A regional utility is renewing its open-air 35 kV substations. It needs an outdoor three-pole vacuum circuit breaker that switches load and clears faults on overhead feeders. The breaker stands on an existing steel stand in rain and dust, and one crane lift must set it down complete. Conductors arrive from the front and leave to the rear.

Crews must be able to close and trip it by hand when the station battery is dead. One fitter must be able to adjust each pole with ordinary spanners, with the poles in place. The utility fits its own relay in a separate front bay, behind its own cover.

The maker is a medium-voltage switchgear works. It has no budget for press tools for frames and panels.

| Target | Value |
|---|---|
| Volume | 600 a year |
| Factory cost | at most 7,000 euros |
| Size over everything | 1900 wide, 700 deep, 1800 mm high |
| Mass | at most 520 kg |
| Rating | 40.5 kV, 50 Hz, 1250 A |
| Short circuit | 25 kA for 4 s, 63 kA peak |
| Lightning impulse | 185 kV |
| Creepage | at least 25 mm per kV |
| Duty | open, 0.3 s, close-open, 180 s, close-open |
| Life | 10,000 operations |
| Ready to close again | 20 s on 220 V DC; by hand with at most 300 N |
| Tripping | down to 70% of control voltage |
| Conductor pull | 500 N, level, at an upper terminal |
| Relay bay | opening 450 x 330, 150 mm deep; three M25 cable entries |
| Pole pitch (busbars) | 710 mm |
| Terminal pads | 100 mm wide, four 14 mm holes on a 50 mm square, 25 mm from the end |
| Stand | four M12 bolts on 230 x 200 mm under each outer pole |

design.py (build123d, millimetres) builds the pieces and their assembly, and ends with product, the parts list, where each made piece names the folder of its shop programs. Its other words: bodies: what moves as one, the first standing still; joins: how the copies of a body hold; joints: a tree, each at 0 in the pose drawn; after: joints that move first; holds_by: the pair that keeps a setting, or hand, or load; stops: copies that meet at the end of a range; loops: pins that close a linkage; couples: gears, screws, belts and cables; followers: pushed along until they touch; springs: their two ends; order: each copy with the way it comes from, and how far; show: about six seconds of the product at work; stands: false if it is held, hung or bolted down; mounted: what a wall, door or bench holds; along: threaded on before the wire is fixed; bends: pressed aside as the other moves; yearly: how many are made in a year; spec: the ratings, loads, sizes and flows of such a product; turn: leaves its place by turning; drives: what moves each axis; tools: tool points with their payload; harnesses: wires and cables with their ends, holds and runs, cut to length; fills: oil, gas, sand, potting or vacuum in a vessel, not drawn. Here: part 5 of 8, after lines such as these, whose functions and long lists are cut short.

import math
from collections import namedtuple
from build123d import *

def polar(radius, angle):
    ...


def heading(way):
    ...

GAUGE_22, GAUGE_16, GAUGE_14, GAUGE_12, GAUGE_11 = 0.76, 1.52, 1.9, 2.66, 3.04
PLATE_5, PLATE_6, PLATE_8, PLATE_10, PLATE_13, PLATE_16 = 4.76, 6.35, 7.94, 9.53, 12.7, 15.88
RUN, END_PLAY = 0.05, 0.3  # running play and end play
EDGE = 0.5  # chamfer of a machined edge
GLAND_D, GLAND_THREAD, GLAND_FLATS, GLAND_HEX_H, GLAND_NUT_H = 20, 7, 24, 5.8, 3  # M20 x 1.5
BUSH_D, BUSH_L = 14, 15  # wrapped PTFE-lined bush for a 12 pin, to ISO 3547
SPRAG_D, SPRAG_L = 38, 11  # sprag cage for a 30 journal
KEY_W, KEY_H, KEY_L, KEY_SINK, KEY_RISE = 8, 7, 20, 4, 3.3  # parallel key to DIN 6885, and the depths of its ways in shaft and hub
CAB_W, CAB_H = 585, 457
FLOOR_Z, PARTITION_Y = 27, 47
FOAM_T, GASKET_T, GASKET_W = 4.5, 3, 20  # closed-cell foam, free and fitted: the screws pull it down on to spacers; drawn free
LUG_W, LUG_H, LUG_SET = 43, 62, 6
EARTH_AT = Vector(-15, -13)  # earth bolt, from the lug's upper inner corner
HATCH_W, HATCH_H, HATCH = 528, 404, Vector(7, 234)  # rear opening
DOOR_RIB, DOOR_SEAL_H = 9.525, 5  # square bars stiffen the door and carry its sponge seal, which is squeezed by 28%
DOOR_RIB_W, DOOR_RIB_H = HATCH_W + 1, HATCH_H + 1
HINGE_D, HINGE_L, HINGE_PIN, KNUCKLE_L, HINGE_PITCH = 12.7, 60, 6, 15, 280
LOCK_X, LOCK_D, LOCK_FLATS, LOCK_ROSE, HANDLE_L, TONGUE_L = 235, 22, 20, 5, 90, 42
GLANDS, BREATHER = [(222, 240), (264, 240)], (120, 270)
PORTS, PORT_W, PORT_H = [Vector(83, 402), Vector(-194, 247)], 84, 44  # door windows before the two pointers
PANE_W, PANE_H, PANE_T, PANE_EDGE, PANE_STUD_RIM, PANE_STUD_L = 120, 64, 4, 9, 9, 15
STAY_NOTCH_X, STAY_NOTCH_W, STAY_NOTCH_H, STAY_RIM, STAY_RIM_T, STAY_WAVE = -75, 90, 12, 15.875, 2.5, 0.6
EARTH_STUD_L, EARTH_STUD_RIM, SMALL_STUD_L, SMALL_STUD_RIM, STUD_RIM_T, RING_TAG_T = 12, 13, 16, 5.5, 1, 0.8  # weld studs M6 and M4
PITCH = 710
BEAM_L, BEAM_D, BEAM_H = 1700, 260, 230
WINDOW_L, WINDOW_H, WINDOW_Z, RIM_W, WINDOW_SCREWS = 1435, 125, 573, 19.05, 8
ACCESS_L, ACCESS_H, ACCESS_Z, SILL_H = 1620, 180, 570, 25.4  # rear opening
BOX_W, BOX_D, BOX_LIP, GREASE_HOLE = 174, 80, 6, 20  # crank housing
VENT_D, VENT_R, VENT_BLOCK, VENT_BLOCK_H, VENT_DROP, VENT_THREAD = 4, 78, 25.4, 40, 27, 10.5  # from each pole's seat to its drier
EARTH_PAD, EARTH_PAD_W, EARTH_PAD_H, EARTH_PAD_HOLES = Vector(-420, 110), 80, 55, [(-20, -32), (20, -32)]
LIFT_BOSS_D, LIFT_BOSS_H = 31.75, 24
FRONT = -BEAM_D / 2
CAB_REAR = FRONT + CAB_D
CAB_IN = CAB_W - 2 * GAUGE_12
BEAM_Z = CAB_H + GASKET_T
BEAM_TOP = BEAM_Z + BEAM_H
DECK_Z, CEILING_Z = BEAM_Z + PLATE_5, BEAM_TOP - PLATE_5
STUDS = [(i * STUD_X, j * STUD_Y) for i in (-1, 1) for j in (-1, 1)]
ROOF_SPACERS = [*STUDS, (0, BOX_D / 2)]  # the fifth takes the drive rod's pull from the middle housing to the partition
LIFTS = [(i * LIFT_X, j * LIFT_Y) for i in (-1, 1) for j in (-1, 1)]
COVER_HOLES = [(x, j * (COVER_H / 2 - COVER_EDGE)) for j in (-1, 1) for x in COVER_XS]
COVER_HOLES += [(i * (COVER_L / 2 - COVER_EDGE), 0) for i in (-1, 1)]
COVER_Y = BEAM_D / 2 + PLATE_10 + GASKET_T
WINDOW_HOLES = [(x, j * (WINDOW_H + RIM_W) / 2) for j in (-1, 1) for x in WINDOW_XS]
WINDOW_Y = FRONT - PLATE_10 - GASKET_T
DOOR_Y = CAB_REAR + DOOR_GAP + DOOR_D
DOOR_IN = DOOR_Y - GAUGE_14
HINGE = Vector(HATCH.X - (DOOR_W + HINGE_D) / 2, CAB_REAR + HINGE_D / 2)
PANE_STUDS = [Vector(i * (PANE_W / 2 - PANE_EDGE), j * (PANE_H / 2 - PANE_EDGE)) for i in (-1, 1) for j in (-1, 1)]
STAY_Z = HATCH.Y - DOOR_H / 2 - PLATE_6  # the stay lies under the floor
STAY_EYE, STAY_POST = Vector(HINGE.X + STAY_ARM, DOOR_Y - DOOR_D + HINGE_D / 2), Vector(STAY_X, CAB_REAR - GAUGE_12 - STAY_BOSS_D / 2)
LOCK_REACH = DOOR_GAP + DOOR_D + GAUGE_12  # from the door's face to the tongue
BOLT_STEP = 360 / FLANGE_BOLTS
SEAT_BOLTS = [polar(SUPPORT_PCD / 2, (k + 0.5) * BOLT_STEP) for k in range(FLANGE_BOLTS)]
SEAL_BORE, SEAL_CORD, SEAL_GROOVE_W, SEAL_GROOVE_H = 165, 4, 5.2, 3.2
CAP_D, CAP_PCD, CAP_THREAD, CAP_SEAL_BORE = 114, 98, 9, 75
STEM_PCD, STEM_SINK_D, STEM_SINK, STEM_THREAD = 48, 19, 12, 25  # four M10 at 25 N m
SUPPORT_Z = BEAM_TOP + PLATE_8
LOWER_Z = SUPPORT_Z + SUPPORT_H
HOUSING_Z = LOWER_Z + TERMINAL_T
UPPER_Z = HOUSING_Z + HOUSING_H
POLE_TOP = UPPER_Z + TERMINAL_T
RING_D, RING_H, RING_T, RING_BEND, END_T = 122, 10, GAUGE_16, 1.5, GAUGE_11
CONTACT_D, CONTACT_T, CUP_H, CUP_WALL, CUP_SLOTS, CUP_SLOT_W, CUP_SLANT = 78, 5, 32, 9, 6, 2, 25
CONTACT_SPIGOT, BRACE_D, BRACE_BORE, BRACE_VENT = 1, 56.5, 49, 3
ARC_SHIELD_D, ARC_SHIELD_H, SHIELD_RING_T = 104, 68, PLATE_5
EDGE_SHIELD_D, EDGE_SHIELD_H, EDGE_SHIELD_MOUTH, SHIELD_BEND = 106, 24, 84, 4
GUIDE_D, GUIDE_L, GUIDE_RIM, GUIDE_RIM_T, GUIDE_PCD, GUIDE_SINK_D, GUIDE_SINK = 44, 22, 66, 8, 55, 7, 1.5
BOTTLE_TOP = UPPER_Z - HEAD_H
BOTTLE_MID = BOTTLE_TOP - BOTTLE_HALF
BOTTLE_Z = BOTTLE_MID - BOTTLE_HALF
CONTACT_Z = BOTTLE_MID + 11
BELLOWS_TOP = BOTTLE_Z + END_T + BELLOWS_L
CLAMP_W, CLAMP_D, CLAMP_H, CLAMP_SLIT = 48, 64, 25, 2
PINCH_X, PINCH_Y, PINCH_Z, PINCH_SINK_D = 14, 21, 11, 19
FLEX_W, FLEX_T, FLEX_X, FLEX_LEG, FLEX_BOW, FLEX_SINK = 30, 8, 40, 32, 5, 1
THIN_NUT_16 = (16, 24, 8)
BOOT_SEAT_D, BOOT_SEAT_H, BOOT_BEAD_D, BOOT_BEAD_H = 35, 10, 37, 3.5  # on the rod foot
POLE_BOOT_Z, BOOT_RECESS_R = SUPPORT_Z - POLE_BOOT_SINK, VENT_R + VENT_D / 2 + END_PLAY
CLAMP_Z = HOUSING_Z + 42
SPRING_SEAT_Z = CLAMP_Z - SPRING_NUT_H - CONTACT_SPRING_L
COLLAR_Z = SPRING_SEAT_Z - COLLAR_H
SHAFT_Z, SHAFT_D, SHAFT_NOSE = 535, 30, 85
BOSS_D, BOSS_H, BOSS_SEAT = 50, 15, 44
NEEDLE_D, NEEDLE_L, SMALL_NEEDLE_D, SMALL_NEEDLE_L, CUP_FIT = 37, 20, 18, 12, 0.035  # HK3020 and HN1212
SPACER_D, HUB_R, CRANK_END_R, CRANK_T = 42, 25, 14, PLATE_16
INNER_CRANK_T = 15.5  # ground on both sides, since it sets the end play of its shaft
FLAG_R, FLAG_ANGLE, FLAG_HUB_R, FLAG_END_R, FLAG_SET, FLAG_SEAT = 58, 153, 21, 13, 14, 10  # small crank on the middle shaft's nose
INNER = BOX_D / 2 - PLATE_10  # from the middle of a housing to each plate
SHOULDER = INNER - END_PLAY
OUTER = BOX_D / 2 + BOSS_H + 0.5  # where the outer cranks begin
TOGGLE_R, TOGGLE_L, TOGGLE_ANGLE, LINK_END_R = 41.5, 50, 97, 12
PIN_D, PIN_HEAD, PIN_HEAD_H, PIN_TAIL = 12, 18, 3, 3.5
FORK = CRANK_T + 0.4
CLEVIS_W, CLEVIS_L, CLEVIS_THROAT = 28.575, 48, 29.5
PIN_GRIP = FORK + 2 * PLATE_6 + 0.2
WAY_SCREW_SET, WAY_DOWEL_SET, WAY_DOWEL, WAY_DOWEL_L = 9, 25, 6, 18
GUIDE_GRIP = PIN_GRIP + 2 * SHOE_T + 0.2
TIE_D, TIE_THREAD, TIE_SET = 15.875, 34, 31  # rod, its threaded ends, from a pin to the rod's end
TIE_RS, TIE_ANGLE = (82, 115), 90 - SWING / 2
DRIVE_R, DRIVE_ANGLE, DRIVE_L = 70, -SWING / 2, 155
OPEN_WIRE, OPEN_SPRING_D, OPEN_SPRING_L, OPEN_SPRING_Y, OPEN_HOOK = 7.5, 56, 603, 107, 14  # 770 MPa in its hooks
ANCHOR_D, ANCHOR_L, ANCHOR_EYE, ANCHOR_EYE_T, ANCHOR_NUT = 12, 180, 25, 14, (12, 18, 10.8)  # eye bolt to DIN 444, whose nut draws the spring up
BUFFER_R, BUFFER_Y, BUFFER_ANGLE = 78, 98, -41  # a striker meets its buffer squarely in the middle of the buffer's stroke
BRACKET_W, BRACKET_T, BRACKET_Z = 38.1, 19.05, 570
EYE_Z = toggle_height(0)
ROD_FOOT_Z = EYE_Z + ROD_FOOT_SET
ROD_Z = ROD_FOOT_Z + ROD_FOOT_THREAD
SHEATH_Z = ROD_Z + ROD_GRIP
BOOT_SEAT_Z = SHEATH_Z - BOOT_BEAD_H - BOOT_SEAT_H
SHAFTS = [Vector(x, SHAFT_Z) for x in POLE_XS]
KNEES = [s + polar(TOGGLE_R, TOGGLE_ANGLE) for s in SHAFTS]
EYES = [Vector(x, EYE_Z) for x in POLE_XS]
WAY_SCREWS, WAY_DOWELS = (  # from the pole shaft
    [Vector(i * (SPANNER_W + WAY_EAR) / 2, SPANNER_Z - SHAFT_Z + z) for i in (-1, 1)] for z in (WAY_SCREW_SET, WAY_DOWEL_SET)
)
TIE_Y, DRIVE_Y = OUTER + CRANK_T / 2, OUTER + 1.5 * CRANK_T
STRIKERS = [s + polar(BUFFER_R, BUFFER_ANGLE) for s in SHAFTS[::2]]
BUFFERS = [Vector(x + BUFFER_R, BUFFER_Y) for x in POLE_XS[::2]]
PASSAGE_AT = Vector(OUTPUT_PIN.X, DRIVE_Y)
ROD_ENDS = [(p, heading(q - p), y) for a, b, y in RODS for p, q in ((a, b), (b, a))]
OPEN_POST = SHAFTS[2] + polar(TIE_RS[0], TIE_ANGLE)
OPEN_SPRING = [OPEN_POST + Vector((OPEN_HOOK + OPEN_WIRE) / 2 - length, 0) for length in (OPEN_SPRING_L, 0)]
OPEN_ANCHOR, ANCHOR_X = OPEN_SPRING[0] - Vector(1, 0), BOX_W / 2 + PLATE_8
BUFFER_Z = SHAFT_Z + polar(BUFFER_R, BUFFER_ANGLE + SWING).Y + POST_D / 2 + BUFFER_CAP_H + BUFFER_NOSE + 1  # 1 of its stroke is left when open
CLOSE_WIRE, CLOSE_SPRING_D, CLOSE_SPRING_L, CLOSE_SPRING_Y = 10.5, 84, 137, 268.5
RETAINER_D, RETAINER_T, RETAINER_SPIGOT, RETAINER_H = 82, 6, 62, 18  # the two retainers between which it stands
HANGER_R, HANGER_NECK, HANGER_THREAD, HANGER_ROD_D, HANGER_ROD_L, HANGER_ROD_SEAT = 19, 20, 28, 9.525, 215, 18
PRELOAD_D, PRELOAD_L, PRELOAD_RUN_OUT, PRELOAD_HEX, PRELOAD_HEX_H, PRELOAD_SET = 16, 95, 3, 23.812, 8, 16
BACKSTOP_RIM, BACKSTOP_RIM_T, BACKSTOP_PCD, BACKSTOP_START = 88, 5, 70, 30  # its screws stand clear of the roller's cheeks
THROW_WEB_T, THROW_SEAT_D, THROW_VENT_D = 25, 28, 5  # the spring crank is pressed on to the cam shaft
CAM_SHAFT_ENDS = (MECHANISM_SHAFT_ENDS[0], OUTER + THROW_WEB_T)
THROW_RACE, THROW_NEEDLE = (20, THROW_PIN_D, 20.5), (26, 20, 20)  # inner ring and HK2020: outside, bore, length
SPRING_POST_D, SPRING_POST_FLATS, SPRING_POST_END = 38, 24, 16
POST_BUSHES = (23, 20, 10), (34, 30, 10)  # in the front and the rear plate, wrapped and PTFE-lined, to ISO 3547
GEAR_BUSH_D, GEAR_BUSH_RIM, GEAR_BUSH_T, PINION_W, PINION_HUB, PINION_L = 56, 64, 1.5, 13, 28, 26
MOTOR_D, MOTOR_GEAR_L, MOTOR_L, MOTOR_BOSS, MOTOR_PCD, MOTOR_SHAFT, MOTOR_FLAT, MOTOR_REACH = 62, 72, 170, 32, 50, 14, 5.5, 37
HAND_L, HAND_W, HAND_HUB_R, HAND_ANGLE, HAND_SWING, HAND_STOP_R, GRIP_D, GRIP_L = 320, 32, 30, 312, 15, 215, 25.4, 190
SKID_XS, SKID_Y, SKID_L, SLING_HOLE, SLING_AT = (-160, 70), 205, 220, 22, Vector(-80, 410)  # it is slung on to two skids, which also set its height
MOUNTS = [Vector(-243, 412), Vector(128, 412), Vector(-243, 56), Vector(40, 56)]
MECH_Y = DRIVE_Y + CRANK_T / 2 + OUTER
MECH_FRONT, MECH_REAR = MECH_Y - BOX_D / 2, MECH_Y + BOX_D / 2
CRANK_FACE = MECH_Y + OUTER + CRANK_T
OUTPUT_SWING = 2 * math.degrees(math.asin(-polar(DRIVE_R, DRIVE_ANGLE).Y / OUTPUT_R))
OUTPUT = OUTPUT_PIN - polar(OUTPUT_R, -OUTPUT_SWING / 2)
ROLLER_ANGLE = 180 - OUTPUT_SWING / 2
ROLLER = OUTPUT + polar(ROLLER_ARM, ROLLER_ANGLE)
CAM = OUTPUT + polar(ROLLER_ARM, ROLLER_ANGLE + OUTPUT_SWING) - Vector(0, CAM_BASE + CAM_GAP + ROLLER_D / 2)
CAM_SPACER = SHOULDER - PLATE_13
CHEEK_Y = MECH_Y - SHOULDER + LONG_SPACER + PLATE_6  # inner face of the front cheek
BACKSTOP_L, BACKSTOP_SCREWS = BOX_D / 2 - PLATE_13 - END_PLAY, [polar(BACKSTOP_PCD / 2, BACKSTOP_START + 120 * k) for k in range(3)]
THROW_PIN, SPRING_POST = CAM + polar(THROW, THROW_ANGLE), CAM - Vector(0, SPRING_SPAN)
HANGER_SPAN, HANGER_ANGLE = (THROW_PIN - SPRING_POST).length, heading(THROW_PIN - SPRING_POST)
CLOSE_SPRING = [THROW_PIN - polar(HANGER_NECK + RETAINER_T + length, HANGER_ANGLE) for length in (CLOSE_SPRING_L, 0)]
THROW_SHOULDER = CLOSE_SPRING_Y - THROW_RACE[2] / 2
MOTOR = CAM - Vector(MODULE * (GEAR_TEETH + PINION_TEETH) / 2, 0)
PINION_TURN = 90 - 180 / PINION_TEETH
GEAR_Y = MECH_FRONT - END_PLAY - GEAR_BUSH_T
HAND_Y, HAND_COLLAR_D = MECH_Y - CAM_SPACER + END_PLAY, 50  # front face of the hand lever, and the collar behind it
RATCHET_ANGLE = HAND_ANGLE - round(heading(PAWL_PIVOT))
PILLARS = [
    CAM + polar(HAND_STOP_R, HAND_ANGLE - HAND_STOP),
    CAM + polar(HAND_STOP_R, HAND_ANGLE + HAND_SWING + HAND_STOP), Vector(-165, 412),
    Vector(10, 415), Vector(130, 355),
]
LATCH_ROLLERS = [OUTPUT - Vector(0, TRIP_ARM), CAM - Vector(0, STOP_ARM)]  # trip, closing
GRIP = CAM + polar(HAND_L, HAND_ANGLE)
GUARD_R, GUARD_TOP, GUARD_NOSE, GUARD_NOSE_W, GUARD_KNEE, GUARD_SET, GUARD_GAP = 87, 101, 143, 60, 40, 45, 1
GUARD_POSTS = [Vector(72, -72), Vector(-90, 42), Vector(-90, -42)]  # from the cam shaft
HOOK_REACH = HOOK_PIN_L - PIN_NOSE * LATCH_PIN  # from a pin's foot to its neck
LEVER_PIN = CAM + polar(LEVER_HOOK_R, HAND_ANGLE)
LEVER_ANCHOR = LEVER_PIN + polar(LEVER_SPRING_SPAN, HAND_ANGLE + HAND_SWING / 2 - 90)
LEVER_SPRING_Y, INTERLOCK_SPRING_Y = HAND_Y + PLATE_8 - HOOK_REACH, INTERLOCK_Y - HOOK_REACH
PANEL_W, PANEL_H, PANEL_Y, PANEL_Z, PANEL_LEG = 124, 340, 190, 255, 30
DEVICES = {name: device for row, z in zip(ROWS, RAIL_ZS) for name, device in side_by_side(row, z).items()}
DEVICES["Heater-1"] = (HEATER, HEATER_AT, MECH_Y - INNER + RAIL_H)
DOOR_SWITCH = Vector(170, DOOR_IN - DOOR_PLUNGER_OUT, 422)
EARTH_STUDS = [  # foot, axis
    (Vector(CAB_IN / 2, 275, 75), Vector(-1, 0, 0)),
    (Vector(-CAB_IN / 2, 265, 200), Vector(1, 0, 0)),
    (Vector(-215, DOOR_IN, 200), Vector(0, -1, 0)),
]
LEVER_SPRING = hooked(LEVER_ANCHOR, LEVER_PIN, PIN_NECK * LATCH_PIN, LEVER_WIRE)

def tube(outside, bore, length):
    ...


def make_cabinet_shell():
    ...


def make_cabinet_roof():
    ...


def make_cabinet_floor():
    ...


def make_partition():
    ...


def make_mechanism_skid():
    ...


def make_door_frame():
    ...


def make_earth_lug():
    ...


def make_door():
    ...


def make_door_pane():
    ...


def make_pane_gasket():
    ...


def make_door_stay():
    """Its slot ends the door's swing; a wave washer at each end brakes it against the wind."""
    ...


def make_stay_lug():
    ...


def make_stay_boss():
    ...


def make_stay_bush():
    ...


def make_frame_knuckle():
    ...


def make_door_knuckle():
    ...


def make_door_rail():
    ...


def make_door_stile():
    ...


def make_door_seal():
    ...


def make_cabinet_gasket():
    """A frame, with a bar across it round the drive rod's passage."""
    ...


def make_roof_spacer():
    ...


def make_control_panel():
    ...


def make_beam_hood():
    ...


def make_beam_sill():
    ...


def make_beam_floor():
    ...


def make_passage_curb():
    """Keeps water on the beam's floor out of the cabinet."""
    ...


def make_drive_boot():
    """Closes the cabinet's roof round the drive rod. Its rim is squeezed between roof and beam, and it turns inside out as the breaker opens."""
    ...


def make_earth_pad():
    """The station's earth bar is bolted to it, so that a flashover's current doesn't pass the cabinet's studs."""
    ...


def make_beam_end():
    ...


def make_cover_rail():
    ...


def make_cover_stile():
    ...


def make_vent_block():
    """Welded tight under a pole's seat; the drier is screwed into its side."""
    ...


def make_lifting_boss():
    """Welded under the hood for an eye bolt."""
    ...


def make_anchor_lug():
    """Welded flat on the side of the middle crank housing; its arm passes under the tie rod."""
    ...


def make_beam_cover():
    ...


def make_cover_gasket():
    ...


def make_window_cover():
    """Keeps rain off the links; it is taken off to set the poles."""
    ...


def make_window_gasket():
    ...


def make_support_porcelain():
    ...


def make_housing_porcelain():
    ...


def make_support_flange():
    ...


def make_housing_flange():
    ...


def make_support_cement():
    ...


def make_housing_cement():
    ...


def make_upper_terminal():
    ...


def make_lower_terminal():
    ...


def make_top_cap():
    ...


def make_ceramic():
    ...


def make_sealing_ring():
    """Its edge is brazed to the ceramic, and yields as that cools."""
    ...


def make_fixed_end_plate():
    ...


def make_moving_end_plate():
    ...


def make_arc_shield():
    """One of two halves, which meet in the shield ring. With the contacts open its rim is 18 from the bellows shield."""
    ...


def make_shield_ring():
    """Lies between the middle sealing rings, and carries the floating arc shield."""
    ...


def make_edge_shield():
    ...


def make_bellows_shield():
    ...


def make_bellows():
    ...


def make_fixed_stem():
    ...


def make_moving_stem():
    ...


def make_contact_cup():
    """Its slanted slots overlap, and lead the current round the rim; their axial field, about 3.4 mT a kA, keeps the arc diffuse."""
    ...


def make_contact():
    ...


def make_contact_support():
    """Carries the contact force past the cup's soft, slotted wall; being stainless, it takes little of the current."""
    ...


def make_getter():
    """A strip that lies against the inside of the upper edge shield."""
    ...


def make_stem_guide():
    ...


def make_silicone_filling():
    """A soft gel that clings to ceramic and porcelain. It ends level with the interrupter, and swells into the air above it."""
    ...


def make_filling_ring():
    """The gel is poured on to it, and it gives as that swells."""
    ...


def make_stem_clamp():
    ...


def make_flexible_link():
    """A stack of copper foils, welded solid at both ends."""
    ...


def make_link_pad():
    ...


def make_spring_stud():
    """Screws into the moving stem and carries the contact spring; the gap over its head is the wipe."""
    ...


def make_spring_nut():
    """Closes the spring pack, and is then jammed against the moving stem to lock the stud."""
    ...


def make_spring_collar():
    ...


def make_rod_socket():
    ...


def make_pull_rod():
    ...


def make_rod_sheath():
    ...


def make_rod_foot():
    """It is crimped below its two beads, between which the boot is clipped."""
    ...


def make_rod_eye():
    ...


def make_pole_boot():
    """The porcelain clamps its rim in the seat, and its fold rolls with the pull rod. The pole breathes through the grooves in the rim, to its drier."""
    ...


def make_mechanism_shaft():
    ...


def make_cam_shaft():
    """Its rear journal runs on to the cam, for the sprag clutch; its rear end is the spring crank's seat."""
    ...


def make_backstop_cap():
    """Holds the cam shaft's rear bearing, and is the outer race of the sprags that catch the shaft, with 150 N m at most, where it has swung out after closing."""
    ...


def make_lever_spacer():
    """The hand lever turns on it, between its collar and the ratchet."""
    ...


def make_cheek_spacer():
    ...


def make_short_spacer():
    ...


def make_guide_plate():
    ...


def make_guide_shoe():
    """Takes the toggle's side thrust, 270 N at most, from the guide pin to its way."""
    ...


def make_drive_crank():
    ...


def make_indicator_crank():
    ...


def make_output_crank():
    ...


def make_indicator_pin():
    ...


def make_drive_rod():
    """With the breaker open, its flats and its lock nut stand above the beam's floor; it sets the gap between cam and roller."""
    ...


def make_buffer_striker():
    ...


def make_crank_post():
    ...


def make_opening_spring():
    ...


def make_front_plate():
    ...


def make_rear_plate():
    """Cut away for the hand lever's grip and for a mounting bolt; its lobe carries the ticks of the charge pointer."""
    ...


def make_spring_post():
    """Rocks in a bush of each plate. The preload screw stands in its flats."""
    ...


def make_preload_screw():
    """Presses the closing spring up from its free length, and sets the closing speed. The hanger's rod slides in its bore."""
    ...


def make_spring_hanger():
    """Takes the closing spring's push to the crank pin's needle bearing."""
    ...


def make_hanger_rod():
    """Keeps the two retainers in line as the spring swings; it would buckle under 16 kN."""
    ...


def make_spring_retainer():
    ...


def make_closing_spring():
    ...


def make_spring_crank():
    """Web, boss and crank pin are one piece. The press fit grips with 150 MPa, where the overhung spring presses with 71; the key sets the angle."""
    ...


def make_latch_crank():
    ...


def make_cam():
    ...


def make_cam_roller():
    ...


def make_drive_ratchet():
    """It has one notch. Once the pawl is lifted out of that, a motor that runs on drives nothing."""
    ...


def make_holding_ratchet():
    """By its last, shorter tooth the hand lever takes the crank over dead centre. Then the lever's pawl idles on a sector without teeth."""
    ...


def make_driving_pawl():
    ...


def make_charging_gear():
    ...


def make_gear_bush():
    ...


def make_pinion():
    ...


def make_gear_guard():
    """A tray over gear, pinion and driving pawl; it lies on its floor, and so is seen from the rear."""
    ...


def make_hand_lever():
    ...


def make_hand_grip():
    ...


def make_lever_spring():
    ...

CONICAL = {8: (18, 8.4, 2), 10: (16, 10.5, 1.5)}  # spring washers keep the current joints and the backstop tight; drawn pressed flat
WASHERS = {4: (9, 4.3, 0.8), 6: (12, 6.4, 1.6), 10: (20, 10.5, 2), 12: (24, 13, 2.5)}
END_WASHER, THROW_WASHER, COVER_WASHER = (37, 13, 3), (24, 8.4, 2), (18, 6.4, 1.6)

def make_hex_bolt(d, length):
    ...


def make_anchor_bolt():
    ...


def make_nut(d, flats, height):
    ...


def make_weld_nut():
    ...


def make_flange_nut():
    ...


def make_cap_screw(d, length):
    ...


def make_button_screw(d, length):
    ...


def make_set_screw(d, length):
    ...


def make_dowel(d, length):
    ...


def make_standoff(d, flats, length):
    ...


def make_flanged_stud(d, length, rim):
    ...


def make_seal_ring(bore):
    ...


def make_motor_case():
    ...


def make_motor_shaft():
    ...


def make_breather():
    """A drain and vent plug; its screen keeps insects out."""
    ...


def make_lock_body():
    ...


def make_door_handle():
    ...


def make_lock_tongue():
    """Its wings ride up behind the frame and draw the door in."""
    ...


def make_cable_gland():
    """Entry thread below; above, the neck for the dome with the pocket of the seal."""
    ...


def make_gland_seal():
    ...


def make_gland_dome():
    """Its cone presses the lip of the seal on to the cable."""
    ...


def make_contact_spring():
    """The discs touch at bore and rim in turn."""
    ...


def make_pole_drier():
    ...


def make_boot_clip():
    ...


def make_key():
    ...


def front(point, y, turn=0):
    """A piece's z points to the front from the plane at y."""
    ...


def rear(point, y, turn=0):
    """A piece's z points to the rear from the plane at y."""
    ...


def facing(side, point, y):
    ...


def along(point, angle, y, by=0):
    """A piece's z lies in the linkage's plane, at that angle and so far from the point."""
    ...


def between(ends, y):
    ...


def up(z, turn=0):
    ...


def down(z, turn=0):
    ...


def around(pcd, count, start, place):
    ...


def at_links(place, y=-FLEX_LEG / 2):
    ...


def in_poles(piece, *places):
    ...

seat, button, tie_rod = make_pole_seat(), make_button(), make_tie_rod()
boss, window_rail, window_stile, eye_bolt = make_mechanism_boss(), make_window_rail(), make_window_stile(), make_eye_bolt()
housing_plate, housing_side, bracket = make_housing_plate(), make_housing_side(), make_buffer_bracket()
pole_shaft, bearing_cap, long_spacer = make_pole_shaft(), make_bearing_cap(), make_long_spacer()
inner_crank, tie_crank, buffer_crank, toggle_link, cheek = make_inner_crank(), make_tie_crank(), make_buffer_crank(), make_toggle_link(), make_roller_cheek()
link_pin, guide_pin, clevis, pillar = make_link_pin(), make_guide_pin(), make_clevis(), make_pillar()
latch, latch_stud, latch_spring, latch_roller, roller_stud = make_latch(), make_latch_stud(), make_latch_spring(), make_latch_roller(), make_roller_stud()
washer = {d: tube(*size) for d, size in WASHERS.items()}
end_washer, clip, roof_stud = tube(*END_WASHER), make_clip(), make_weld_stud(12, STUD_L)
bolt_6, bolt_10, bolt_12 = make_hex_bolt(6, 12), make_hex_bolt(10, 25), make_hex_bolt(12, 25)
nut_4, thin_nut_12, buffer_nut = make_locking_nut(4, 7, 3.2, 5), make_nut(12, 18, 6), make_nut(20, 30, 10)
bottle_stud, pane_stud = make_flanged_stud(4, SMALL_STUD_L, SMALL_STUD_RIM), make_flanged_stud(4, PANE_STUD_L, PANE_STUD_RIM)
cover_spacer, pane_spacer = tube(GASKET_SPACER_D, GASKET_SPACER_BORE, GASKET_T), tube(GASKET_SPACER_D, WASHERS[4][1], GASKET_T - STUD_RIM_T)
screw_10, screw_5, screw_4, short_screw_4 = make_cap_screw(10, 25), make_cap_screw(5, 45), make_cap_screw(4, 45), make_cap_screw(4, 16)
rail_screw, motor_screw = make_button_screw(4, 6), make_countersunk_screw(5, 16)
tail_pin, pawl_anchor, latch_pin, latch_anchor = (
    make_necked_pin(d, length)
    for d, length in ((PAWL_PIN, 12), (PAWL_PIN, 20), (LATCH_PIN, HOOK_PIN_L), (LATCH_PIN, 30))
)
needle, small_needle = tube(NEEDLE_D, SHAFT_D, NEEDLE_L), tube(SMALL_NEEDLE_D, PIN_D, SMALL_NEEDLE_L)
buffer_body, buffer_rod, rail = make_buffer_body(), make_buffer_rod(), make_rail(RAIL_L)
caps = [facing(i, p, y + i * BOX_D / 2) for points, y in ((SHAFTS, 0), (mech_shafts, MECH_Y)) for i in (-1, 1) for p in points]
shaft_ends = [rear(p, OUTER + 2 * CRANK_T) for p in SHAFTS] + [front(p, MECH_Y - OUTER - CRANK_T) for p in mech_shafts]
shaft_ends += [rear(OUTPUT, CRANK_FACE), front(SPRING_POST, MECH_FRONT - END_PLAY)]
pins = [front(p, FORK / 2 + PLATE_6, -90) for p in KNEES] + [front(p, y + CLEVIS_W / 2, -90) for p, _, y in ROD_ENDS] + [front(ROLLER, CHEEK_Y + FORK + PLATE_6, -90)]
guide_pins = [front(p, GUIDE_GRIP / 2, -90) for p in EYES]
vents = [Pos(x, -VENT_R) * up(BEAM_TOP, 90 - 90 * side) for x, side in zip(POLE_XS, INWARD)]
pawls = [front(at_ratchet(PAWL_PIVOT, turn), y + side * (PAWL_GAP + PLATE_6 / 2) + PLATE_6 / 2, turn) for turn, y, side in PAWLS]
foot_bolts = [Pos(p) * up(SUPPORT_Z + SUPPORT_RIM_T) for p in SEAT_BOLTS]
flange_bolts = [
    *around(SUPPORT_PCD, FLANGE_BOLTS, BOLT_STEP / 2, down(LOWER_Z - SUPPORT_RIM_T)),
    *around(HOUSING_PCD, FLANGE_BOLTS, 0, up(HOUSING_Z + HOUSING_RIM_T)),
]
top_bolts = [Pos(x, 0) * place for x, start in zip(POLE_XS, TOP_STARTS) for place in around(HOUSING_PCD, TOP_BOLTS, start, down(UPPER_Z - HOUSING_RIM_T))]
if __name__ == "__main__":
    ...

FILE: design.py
    closing_spring, throw_end = between(CLOSE_SPRING, CLOSE_SPRING_Y), rear(THROW_PIN, THROW_SHOULDER + THROW_RACE[2])
    hinges = [Pos(HINGE) * up(HATCH.Y + (i * HINGE_PITCH - HINGE_L) / 2) for i in (-1, 1)]
    glands = [Pos(x, y) * down(FLOOR_Z - GAUGE_12) for x, y in GLANDS]
    breather = Pos(*BREATHER) * down(FLOOR_Z - GAUGE_12)
    lock, pane_y = HATCH + Vector(LOCK_X, 0), DOOR_IN - GASKET_T
    pane_studs = [port + p for port in PORTS for p in PANE_STUDS]
    guide_studs = around(GUIDE_PCD, 2, 90, down(BOTTLE_Z))
    backstop_screws = [front(CAM + p, MECH_Y + INNER - BACKSTOP_RIM_T) for p in BACKSTOP_SCREWS]
    stay_ends = [Pos(p) * up(STAY_Z - GAUGE_11 - STAY_WAVE) for p in (STAY_POST, STAY_EYE)]
    earth_studs = [Plane(foot, z_dir=axis).location * up(STUD_RIM_T) for foot, axis in EARTH_STUDS]
    door_switch = Pos(DOOR_SWITCH) * Plane.YZ.location
    on_rail = {name: rear(middle, y) for name, (_, middle, y) in DEVICES.items()}
    pinion = front(MOTOR, MECH_Y - INNER - MOTOR_REACH + PINION_L, PINION_TURN)
    link_top, pinch = CLAMP_Z + CLAMP_H + FLEX_T, Pos(PINCH_X, PINCH_Y, CLAMP_Z + PINCH_Z) * Rot(0, 90, 0)
    bushes = [front(p, y + BUSH_L / 2) for p, y in [*[(p, 0) for p in KNEES], *[(p, y) for p, _, y in ROD_ENDS], *[(p, 0) for p in EYES]]]

    assembly = Compound(children=[
        Pos(0, FRONT, 0) * make_cabinet_shell(),  # Cabinet shell-1
        up(CAB_H - PLATE_5) * make_cabinet_roof(),  # Cabinet roof-1
        up(FLOOR_Z - GAUGE_12) * make_cabinet_floor(),  # Cabinet floor-1
        front(Vector(0, FLOOR_Z), PARTITION_Y + PLATE_5) * make_partition(),  # Partition-1
        *[rear(p, PARTITION_Y + PLATE_5) * boss for p in MOUNTS],  # Mechanism boss
        *[Pos(x, SKID_Y) * up(FLOOR_Z, 90) * make_mechanism_skid() for x in SKID_XS],  # Mechanism skid
        front(Vector(0, 0), CAB_REAR) * make_door_frame(),  # Door frame-1
        Pos(CAB_IN / 2, PANEL_Y, PANEL_Z) * make_control_panel(),  # Control panel-1
        front(Vector(-CAB_W / 2, CAB_H), FRONT + LUG_SET + PLATE_13) * make_earth_lug(),  # Earth lug-1
        front(Vector(-CAB_W / 2, CAB_H) + EARTH_AT, FRONT + LUG_SET) * make_hex_bolt(12, 16),  # Earth bolt-1
        *[Pos(x, y, CAB_H) * roof_stud for x, y in STUDS],  # Roof stud
        *[Pos(x, y, CAB_H) * make_roof_spacer() for x, y in ROOF_SPACERS],  # Roof spacer
        *[Pos(x, y, DECK_Z) * make_flange_nut() for x, y in STUDS],  # Roof nut
        up(CAB_H) * make_cabinet_gasket(),  # Cabinet gasket-1
        *[place * make_cable_gland() for place in glands],  # Cable gland
        *[place * make_gland_seal() for place in glands],  # Gland seal
        *[place * make_gland_dome() for place in glands],  # Gland dome
        breather * make_breather(),  # Breather-1
        *[place * down(-GAUGE_12) * make_nut(GLAND_D, GLAND_FLATS, GLAND_NUT_H) for place in [*glands, breather]],  # Gland nut
        *[place * up(-STUD_RIM_T) * make_flanged_stud(6, EARTH_STUD_L, EARTH_STUD_RIM) for place in earth_studs],  # Earth stud
        *[place * up(RING_TAG_T) * washer[6] for place in earth_studs],  # Earth washer
        *[place * up(RING_TAG_T + WASHERS[6][2]) * make_nut(6, 10, 5.2) for place in earth_studs],  # Earth nut
        front(HATCH, DOOR_Y) * make_door(),  # Door-1
        *[front(HATCH + Vector(0, i * (DOOR_RIB_H + DOOR_RIB) / 2), DOOR_IN) * make_door_rail() for i in (-1, 1)],  # Door rail
        *[front(HATCH + Vector(i * (DOOR_RIB_W + DOOR_RIB) / 2, 0), DOOR_IN, 90) * make_door_stile() for i in (-1, 1)],  # Door stile
        front(HATCH, DOOR_IN - DOOR_RIB) * make_door_seal(),  # Door seal-1
        *[front(port, DOOR_IN) * make_pane_gasket() for port in PORTS],  # Pane gasket
        *[front(port, pane_y) * make_door_pane() for port in PORTS],  # Door pane
        *[front(p, DOOR_IN) * pane_stud for p in pane_studs],  # Pane stud
        *[front(p, DOOR_IN - STUD_RIM_T) * pane_spacer for p in pane_studs],  # Pane spacer
        *[front(p, pane_y - PANE_T) * washer[4] for p in pane_studs],  # Pane washer
        *[front(p, pane_y - PANE_T - WASHERS[4][2]) * nut_4 for p in pane_studs],  # Pane nut
        Pos(STAY_POST) * up(STAY_Z) * make_stay_boss(),  # Stay boss-1
        Pos(STAY_EYE) * up(STAY_Z) * make_stay_lug(),  # Stay lug-1
        Pos(STAY_EYE) * up(STAY_Z - GAUGE_11, heading(STAY_POST - STAY_EYE)) * make_door_stay(),  # Door stay-1
        *[place * make_stay_bush() for place in stay_ends],  # Stay bush
        *[place * tube(15, 8.4, 0.5) for place in stay_ends],  # Stay washer
        *[place * down(-STAY_RIM_T) * make_button_screw(6, 12) for place in stay_ends],  # Stay screw
        *[place * up(z) * make_frame_knuckle() for place in hinges for z in (0, HINGE_L - KNUCKLE_L)],  # Frame knuckle
        *[place * up(KNUCKLE_L) * make_door_knuckle() for place in hinges],  # Door knuckle
        *[place * make_dowel(HINGE_PIN, HINGE_L) for place in hinges],  # Hinge pin
        rear(lock, DOOR_Y) * make_lock_body(),  # Lock body-1
        front(lock, DOOR_Y - GAUGE_14) * make_nut(LOCK_D, 27, 5),  # Lock nut-1
        rear(lock, DOOR_Y) * make_door_handle(),  # Door handle-1
        front(lock, DOOR_Y - LOCK_REACH) * make_lock_tongue(),  # Lock tongue-1
        front(lock, DOOR_Y - LOCK_REACH - GAUGE_11) * bolt_6,  # Tongue bolt-1

        down(BEAM_TOP) * make_beam_hood(),  # Beam hood-1
        up(BEAM_Z) * make_beam_floor(),  # Beam floor-1
        up(DECK_Z) * make_passage_curb(),  # Passage curb-1
        front(Vector(0, BEAM_Z + SILL_H / 2), BEAM_D / 2) * make_beam_sill(),  # Beam sill-1
        *[Pos(x, 0, DECK_Z) * Plane.YZ.location * make_beam_end() for x in (-BEAM_L / 2, BEAM_L / 2 - PLATE_5)],  # Beam end
        *[front(Vector(0, WINDOW_Z + i * (WINDOW_H + RIM_W) / 2), FRONT) * window_rail for i in (-1, 1)],  # Window rail
        *[front(Vector(i * (WINDOW_L + RIM_W) / 2, WINDOW_Z), FRONT, 90) * window_stile for i in (-1, 1)],  # Window stile
        Pos(-PITCH, 0, BEAM_TOP) * seat,  # Pole seat A-1
        Pos(0, 0, BEAM_TOP) * seat,  # Pole seat B-1
        Pos(PITCH, 0, BEAM_TOP) * seat,  # Pole seat C-1
        *[place * make_vent_block() for place in vents],  # Vent block
        *[place * Pos(VENT_BLOCK / 2, 0, -VENT_DROP) * Rot(0, 90, 0) * make_pole_drier() for place in vents],  # Pole drier
        *in_poles(make_weld_nut(), *[Pos(p) * down(CEILING_Z) for p in SEAT_BOLTS]),  # Weld nut
        *[Pos(x, y, CEILING_Z - LIFT_BOSS_H) * make_lifting_boss() for x, y in LIFTS],  # Lifting boss
        *[Pos(x, y, BEAM_TOP) * eye_bolt for x, y in LIFTS],  # Eye bolt
        *[front(p, y) * housing_plate for p in SHAFTS for y in (-INNER, BOX_D / 2)],  # Housing plate
        *in_poles(housing_side, *[Pos(x, 0, DECK_Z) * Plane.YZ.location for x in (-BOX_W / 2 - PLATE_8, BOX_W / 2)]),  # Housing side
        *[Pos(p) * up(BRACKET_Z, 90) * bracket for p in BUFFERS],  # Buffer bracket
        Pos(ANCHOR_X, 0) * Plane.YZ.location * make_anchor_lug(),  # Anchor lug-1
        along(OPEN_ANCHOR, 0, OPEN_SPRING_Y) * make_anchor_bolt(),  # Anchor bolt-1
        *[along(Vector(ANCHOR_X + PLATE_16 / 2, OPEN_ANCHOR.Y), way, OPEN_SPRING_Y, PLATE_16 / 2) * make_nut(*ANCHOR_NUT) for way in (180, 0)],  # Anchor nut
        front(Vector(EARTH_PAD.X, BEAM_Z), EARTH_PAD.Y) * make_earth_pad(),  # Earth pad-1
        *[rear(Vector(0, ACCESS_Z + i * (ACCESS_H + RIM_W) / 2), BEAM_D / 2) * make_cover_rail() for i in (-1, 1)],  # Cover rail
        *[rear(Vector(i * (ACCESS_L + RIM_W) / 2, ACCESS_Z), BEAM_D / 2, 90) * make_cover_stile() for i in (-1, 1)],  # Cover stile
        rear(Vector(0, ACCESS_Z), COVER_Y - GASKET_T) * make_cover_gasket(),  # Cover gasket-1
        *[front(Vector(x, ACCESS_Z + z), COVER_Y) * cover_spacer for x, z in COVER_HOLES],  # Cover spacer
        rear(Vector(0, ACCESS_Z), COVER_Y) * make_beam_cover(),  # Beam cover-1
        *[rear(Vector(x, ACCESS_Z + z), COVER_Y + GAUGE_12) * bolt_6 for x, z in COVER_HOLES],  # Cover bolt
        front(Vector(0, WINDOW_Z), WINDOW_Y + GASKET_T) * make_window_gasket(),  # Window gasket-1
        *[rear(Vector(x, WINDOW_Z + z), WINDOW_Y) * cover_spacer for x, z in WINDOW_HOLES],  # Window spacer
        front(Vector(0, WINDOW_Z), WINDOW_Y) * make_window_cover(),  # Window cover-1
        *[front(Vector(x, WINDOW_Z + z), WINDOW_Y - GAUGE_12) * bolt_6 for x, z in WINDOW_HOLES],  # Window bolt

        *in_poles(make_support_porcelain(), up(SUPPORT_Z)),  # Support porcelain
        *in_poles(make_support_flange(), up(SUPPORT_Z), down(LOWER_Z)),  # Support flange
        *in_poles(make_support_cement(), up(SUPPORT_Z), down(LOWER_Z)),  # Support cement
        *in_poles(make_lower_terminal(), up(LOWER_Z)),  # Lower terminal
        *in_poles(make_housing_porcelain(), up(HOUSING_Z)),  # Housing porcelain
        *in_poles(make_housing_flange(), up(HOUSING_Z, BOLT_STEP / 2), down(UPPER_Z)),  # Housing flange
        *in_poles(make_housing_cement(), up(HOUSING_Z), down(UPPER_Z)),  # Housing cement
        *in_poles(make_upper_terminal(), up(UPPER_Z)),  # Upper terminal
        *in_poles(make_seal_ring(SEAL_BORE), *[up(z + i * SEAL_GROOVE_H / 2) for z, i in ((SUPPORT_Z, -1), (LOWER_Z, 1), (HOUSING_Z, -1), (UPPER_Z, 1))]),  # Flange seal
        *in_poles(washer[10], *foot_bolts),  # Foot washer
        *in_poles(make_hex_bolt(10, 35), *[place * up(WASHERS[10][2]) for place in foot_bolts]),  # Foot bolt
        *in_poles(washer[10], *flange_bolts),  # Flange washer
        *in_poles(bolt_10, *[place * up(WASHERS[10][2]) for place in flange_bolts]),  # Flange bolt
        *[place * washer[10] for place in top_bolts],  # Top washer
        *[place * up(WASHERS[10][2]) * bolt_10 for place in top_bolts],  # Top bolt
        *in_poles(tube(*CONICAL[10]), *around(STEM_PCD, 4, 45, up(POLE_TOP - STEM_SINK))),  # Stem washer
        *in_poles(make_cap_screw(10, 30), *around(STEM_PCD, 4, 45, up(POLE_TOP - STEM_SINK + CONICAL[10][2]))),  # Stem screw
        *in_poles(make_seal_ring(CAP_SEAL_BORE), up(POLE_TOP - SEAL_GROOVE_H / 2)),  # Cap seal
        *in_poles(make_top_cap(), up(POLE_TOP)),  # Top cap
        *in_poles(make_button_screw(5, 10), *around(CAP_PCD, 4, 0, up(POLE_TOP + GAUGE_11))),  # Cap screw

        *in_poles(make_ceramic(), down(BOTTLE_MID - SHIELD_RING_T / 2 - RING_H), up(BOTTLE_MID + SHIELD_RING_T / 2 + RING_H)),  # Ceramic
        *in_poles(make_sealing_ring(), up(BOTTLE_Z + END_T), down(BOTTLE_MID - SHIELD_RING_T / 2), up(BOTTLE_MID + SHIELD_RING_T / 2), down(BOTTLE_TOP - END_T)),  # Sealing ring
        *in_poles(make_fixed_end_plate(), down(BOTTLE_TOP)),  # Fixed end plate
        *in_poles(make_moving_end_plate(), up(BOTTLE_Z)),  # Moving end plate
        *in_poles(make_arc_shield(), down(BOTTLE_MID), up(BOTTLE_MID)),  # Arc shield
        *in_poles(make_shield_ring(), up(BOTTLE_MID - SHIELD_RING_T / 2)),  # Shield ring
        *in_poles(make_edge_shield(), up(BOTTLE_Z + END_T), down(BOTTLE_TOP - END_T)),  # Edge shield
        *in_poles(make_bellows(), up(BOTTLE_Z + END_T)),  # Bellows
        *in_poles(make_bellows_shield(), down(BELLOWS_TOP + GAUGE_22)),  # Bellows shield
        *in_poles(make_fixed_stem(), up(UPPER_Z)),  # Fixed stem
        *in_poles(make_moving_stem(), up(CLAMP_Z)),  # Moving stem
        *in_poles(make_contact_cup(), up(CONTACT_Z - CONTACT_T - CUP_H), down(CONTACT_Z + CONTACT_T + CUP_H)),  # Contact cup
        *in_poles(make_contact(), up(CONTACT_Z - CONTACT_T), down(CONTACT_Z + CONTACT_T)),  # Contact
        *in_poles(make_contact_support(), down(CONTACT_Z - CONTACT_T - CONTACT_SPIGOT), up(CONTACT_Z + CONTACT_T + CONTACT_SPIGOT)),  # Contact support
        *in_poles(make_getter(), up(BOTTLE_TOP - END_T - EDGE_SHIELD_H / 2)),  # Getter
        *in_poles(make_stem_guide(), up(BOTTLE_Z)),  # Stem guide
        *in_poles(bottle_stud, *guide_studs),  # Bottle stud
        *in_poles(washer[4], *[place * up(GUIDE_RIM_T) for place in guide_studs]),  # Bottle washer
        *in_poles(nut_4, *[place * up(GUIDE_RIM_T + WASHERS[4][2]) for place in guide_studs]),  # Bottle nut
        *in_poles(make_silicone_filling(), up(BOTTLE_MID)),  # Silicone filling
        *in_poles(make_filling_ring(), down(BOTTLE_Z)),  # Filling ring

        *in_poles(make_stem_clamp(), up(CLAMP_Z)),  # Stem clamp
        *in_poles(tube(*CONICAL[8]), pinch),  # Clamp washer
        *in_poles(make_cap_screw(8, 40), pinch * up(CONICAL[8][2])),  # Clamp screw
        *in_poles(make_flexible_link(), *at_links(up(HOUSING_Z), 0)),  # Flexible link
        *in_poles(make_link_pad(), *at_links(up(HOUSING_Z + FLEX_T))),  # Link pad
        *in_poles(tube(*CONICAL[8]), *at_links(up(link_top)), *at_links(down(LOWER_Z + FLEX_SINK))),  # Link washer
        *in_poles(make_hex_bolt(8, 30), *at_links(up(link_top + CONICAL[8][2]))),  # Link bolt
        *in_poles(make_hex_bolt(8, 35), *at_links(down(LOWER_Z + FLEX_SINK - CONICAL[8][2]))),  # Pad bolt
        *in_poles(make_spring_stud(), up(CLAMP_Z)),  # Spring stud
        *in_poles(make_spring_nut(), down(CLAMP_Z)),  # Spring nut
        *in_poles(make_contact_spring(), up(SPRING_SEAT_Z)),  # Contact spring
        *in_poles(make_spring_collar(), up(COLLAR_Z)),  # Spring collar
        *in_poles(make_rod_socket(), up(COLLAR_Z)),  # Rod socket
        *in_poles(make_pull_rod(), up(ROD_Z)),  # Pull rod
        *in_poles(make_rod_sheath(), up(SHEATH_Z)),  # Rod sheath
        *in_poles(make_pole_boot(), up(POLE_BOOT_Z)),  # Pole boot
        *in_poles(make_boot_clip(), up(BOOT_SEAT_Z + BOOT_SEAT_H / 2)),  # Boot clip
        *in_poles(make_rod_foot(), up(ROD_FOOT_Z)),  # Rod foot
        *in_poles(make_nut(*THIN_NUT_16), down(ROD_FOOT_Z)),  # Wipe nut
        *in_poles(make_rod_eye(), up(EYE_Z)),  # Rod eye

        *[front(p, 0) * pole_shaft for p in SHAFTS],  # Pole shaft
        *[place * bearing_cap for place in caps[:-1]],  # Bearing cap
        caps[-1] * make_backstop_cap(),  # Backstop cap-1
        caps[-1] * up(EDGE - BACKSTOP_L) * tube(SPRAG_D, SHAFT_D, SPRAG_L),  # Sprag clutch-1
        *[place * tube(*CONICAL[8]) for place in backstop_screws],  # Backstop washer
        *[place * up(CONICAL[8][2]) * make_cap_screw(8, 16) for place in backstop_screws],  # Backstop screw
        *[place * up(BOSS_H - NEEDLE_L - 0.5) * needle for place in caps],  # Shaft bearing
        *[front(p, INNER_CRANK_T / 2, TOGGLE_ANGLE) * inner_crank for p in SHAFTS],  # Inner crank
        *[front(p, y) * long_spacer for p in SHAFTS for y in (-INNER_CRANK_T / 2, SHOULDER)],  # Long spacer
        *[front(knee, y, heading(eye - knee)) * toggle_link for knee, eye in zip(KNEES, EYES) for y in (-FORK / 2, FORK / 2 + PLATE_6)],  # Toggle link
        *[place * link_pin for place in pins],  # Link pin
        *[place * up(PIN_GRIP) * clip for place in pins],  # Link clip
        *[place * tube(BUSH_D, PIN_D, BUSH_L) for place in bushes],  # Link bush
        *[place * guide_pin for place in guide_pins],  # Guide pin
        *in_poles(make_guide_shoe(), *[facing(i, EYES[1], i * PIN_GRIP / 2) for i in (-1, 1)]),  # Guide shoe
        *in_poles(make_guide_plate(), *[facing(-i, SHAFTS[1], i * INNER) for i in (-1, 1)]),  # Guide plate
        *in_poles(make_cap_screw(6, 20), *[facing(i, SHAFTS[1] + p, i * BOX_D / 2) for i in (-1, 1) for p in WAY_SCREWS]),  # Guide screw
        *in_poles(make_dowel(WAY_DOWEL, WAY_DOWEL_L), *[facing(-i, SHAFTS[1] + p, i * BOX_D / 2) for i in (-1, 1) for p in WAY_DOWELS]),  # Guide dowel
        *[place * up(GUIDE_GRIP) * clip for place in guide_pins],  # Guide clip
        front(SHAFTS[1], FLAG_SET - SHAFT_NOSE, FLAG_ANGLE) * make_indicator_crank(),  # Indicator crank-1
        front(SHAFTS[1] + polar(FLAG_R, FLAG_ANGLE), FLAG_SET - SHAFT_NOSE - PLATE_10) * make_indicator_pin(),  # Indicator pin-1
        *[front(p, TIE_Y + CRANK_T / 2, TIE_ANGLE) * tie_crank for p in SHAFTS],  # Tie crank
        front(SHAFTS[1], DRIVE_Y + CRANK_T / 2, DRIVE_ANGLE) * make_drive_crank(),  # Drive crank-1
        *[front(p, DRIVE_Y + CRANK_T / 2, BUFFER_ANGLE) * buffer_crank for p in SHAFTS[::2]],  # Buffer crank
        *[place * end_washer for place in shaft_ends],  # End washer
        *[place * up(END_WASHER[2]) * bolt_12 for place in shaft_ends],  # End bolt
        *[along(*end, TIE_SET) * tie_rod for end in ROD_ENDS[0:4:2]],  # Tie rod
        along(*ROD_ENDS[4], TIE_SET) * make_drive_rod(),  # Drive rod-1
        Pos(PASSAGE_AT) * up(CAB_H + GASKET_T / 2) * make_drive_boot(),  # Drive boot-1
        *[along(*end) * clevis for end in ROD_ENDS[::2]],  # Left clevis
        *[along(*end) * clevis for end in ROD_ENDS[1::2]],  # Clevis
        *[along(*end, CLEVIS_L) * thin_nut_12 for end in ROD_ENDS[0:4:2]],  # Left nut
        *[along(*end, CLEVIS_L) * thin_nut_12 for end in ROD_ENDS[1::2]],  # Clevis nut

        *[rear(p, DRIVE_Y + CRANK_T / 2) * make_buffer_striker() for p in STRIKERS],  # Buffer striker
        rear(OPEN_POST, TIE_Y + CRANK_T / 2) * make_crank_post(),  # Crank post-1
        between(OPEN_SPRING, OPEN_SPRING_Y) * make_opening_spring(),  # Opening spring-1
        *[Pos(p) * down(BUFFER_Z) * buffer_body for p in BUFFERS],  # Buffer body
        *[Pos(p) * down(BUFFER_Z) * buffer_rod for p in BUFFERS],  # Buffer rod
        *[Pos(p) * up(BRACKET_Z + BRACKET_T) * buffer_nut for p in BUFFERS],  # Buffer nut

        front(Vector(0, 0), MECH_Y - INNER) * make_front_plate(),  # Front plate-1
        front(Vector(0, 0), MECH_REAR) * make_rear_plate(),  # Rear plate-1
        *[front(p, MECH_Y) * pillar for p in PILLARS],  # Pillar
        *[front(p, MECH_FRONT) * screw_10 for p in PILLARS],  # Pillar screw
        *[rear(p, MECH_REAR) * screw_10 for p in PILLARS],  # Pillar screw
        *[rear(p, MECH_Y - INNER) * bolt_12 for p in MOUNTS],  # Mechanism bolt
        front(OUTPUT, MECH_Y) * make_mechanism_shaft(),  # Mechanism shaft-1
        front(CAM, MECH_Y) * make_cam_shaft(),  # Cam shaft-1
        front(OUTPUT, MECH_Y - OUTER, -OUTPUT_SWING / 2) * make_output_crank(),  # Output crank-1
        *[front(OUTPUT, y, ROLLER_ANGLE) * cheek for y in (CHEEK_Y, CHEEK_Y + FORK + PLATE_6)],  # Roller cheek
        rear(OUTPUT, MECH_Y - SHOULDER) * long_spacer,  # Long spacer-7
        rear(OUTPUT, CHEEK_Y) * make_cheek_spacer(),  # Cheek spacer-1
        front(OUTPUT, MECH_Y + SHOULDER) * make_short_spacer(),  # Short spacer-1
        rear(ROLLER, CHEEK_Y + (FORK - CRANK_T) / 2) * make_cam_roller(),  # Cam roller-1
        front(OUTPUT, CRANK_FACE, -90) * make_latch_crank(),  # Latch crank-1
        *[front(p, MECH_Y + OUTER) * roller_stud for p in LATCH_ROLLERS],  # Roller stud
        *[front(p, MECH_Y + OUTER - END_PLAY) * latch_roller for p in LATCH_ROLLERS],  # Latch roller
        *[front(p, MECH_Y + OUTER - END_PLAY) * small_needle for p in LATCH_ROLLERS],  # Roller bearing
        rear(ROLLER, CHEEK_Y + (FORK - SMALL_NEEDLE_L) / 2) * small_needle,  # Roller bearing-3
        front(CAM, MECH_Y + PLATE_13) * make_cam(),  # Cam-1
        front(CAM, MECH_Y) * make_lever_spacer(),  # Lever spacer-1
        front(CAM, MECH_Y - CAM_SPACER, RATCHET_ANGLE) * make_holding_ratchet(),  # Holding ratchet-1
        front(CAM, MECH_Y - OUTER, RATCHET_ANGLE) * make_drive_ratchet(),  # Drive ratchet-1
        Pos(CAM.X, MECH_Y + OUTER + THROW_WEB_T / 2) * down(CAM.Y - THROW_SEAT_D / 2 + KEY_SINK, 90) * make_key(),  # Crank key-1
        front(CAM, MECH_Y + CAM_SHAFT_ENDS[1]) * make_spring_crank(),  # Spring crank-1
        rear(THROW_PIN, THROW_SHOULDER) * tube(*THROW_RACE),  # Throw race-1
        rear(THROW_PIN, CLOSE_SPRING_Y - THROW_NEEDLE[2] / 2) * tube(*THROW_NEEDLE),  # Throw bearing-1
        throw_end * tube(*THROW_WASHER),  # Throw washer-1
        throw_end * up(THROW_WASHER[2]) * make_hex_bolt(8, 16),  # Throw bolt-1
        along(THROW_PIN, HANGER_ANGLE + 180, CLOSE_SPRING_Y) * make_spring_hanger(),  # Spring hanger-1
        along(THROW_PIN, HANGER_ANGLE + 180, CLOSE_SPRING_Y, HANGER_NECK + HANGER_THREAD - HANGER_ROD_SEAT) * make_hanger_rod(),  # Hanger rod-1
        rear(SPRING_POST, MECH_FRONT, HANGER_ANGLE) * make_spring_post(),  # Spring post-1
        rear(SPRING_POST, MECH_FRONT) * tube(*POST_BUSHES[0]),  # Front post bush-1
        front(SPRING_POST, MECH_REAR) * tube(*POST_BUSHES[1]),  # Rear post bush-1
        along(SPRING_POST, HANGER_ANGLE, CLOSE_SPRING_Y, -PRELOAD_SET) * make_preload_screw(),  # Preload screw-1
        along(SPRING_POST, HANGER_ANGLE, CLOSE_SPRING_Y, SPRING_POST_FLATS / 2) * make_nut(*THIN_NUT_16),  # Preload nut-1
        *[closing_spring * end * make_spring_retainer() for end in (up(-RETAINER_T), down(CLOSE_SPRING_L + RETAINER_T))],  # Spring retainer
        closing_spring * make_closing_spring(),  # Closing spring-1
        front(CAM, GEAR_Y) * make_charging_gear(),  # Charging gear-1
        front(CAM, GEAR_Y) * make_gear_bush(),  # Gear bush-1
        pinion * make_pinion(),  # Pinion-1
        pinion * Pos(MOTOR_FLAT + 8, 0, (PINION_W + PINION_L) / 2) * Rot(0, 90, 0) * make_set_screw(6, 8),  # Pinion screw-1
        front(MOTOR, MECH_Y - INNER) * make_motor_case(),  # Motor case-1
        pinion * up(PINION_L - MOTOR_REACH) * make_motor_shaft(),  # Motor shaft-1
        *[front(MOTOR, MECH_FRONT) * place * motor_screw for place in around(MOTOR_PCD, 4, 45, up(0))],  # Motor screw
        front(CAM, HAND_Y + PLATE_8, HAND_ANGLE) * make_hand_lever(),  # Hand lever-1
        rear(GRIP, HAND_Y + PLATE_8) * make_hand_grip(),  # Hand grip-1
        front(GRIP, HAND_Y) * screw_10,  # Grip screw-1
        front(LEVER_PIN, LEVER_SPRING_Y + HOOK_REACH) * latch_pin,  # Lever pin-1
        rear(LEVER_ANCHOR, LEVER_SPRING_Y - HOOK_REACH) * latch_pin,  # Lever pin-2
        between(LEVER_SPRING, LEVER_SPRING_Y) * make_lever_spring(),  # Lever spring-1
        *[front(CAM + p, MECH_FRONT) * make_standoff(4, 7, GUARD_SET) for p in GUARD_POSTS],  # Guard standoff
        rear(CAM, MECH_FRONT - GUARD_SET - GAUGE_16) * make_gear_guard(),  # Gear guard-1
        *[front(CAM + p, MECH_FRONT - GUARD_SET - GAUGE_16) * make_button_screw(4, 8) for p in GUARD_POSTS],  # Guard screw
        pawls[0] * make_driving_pawl(),  # Driving pawl-1
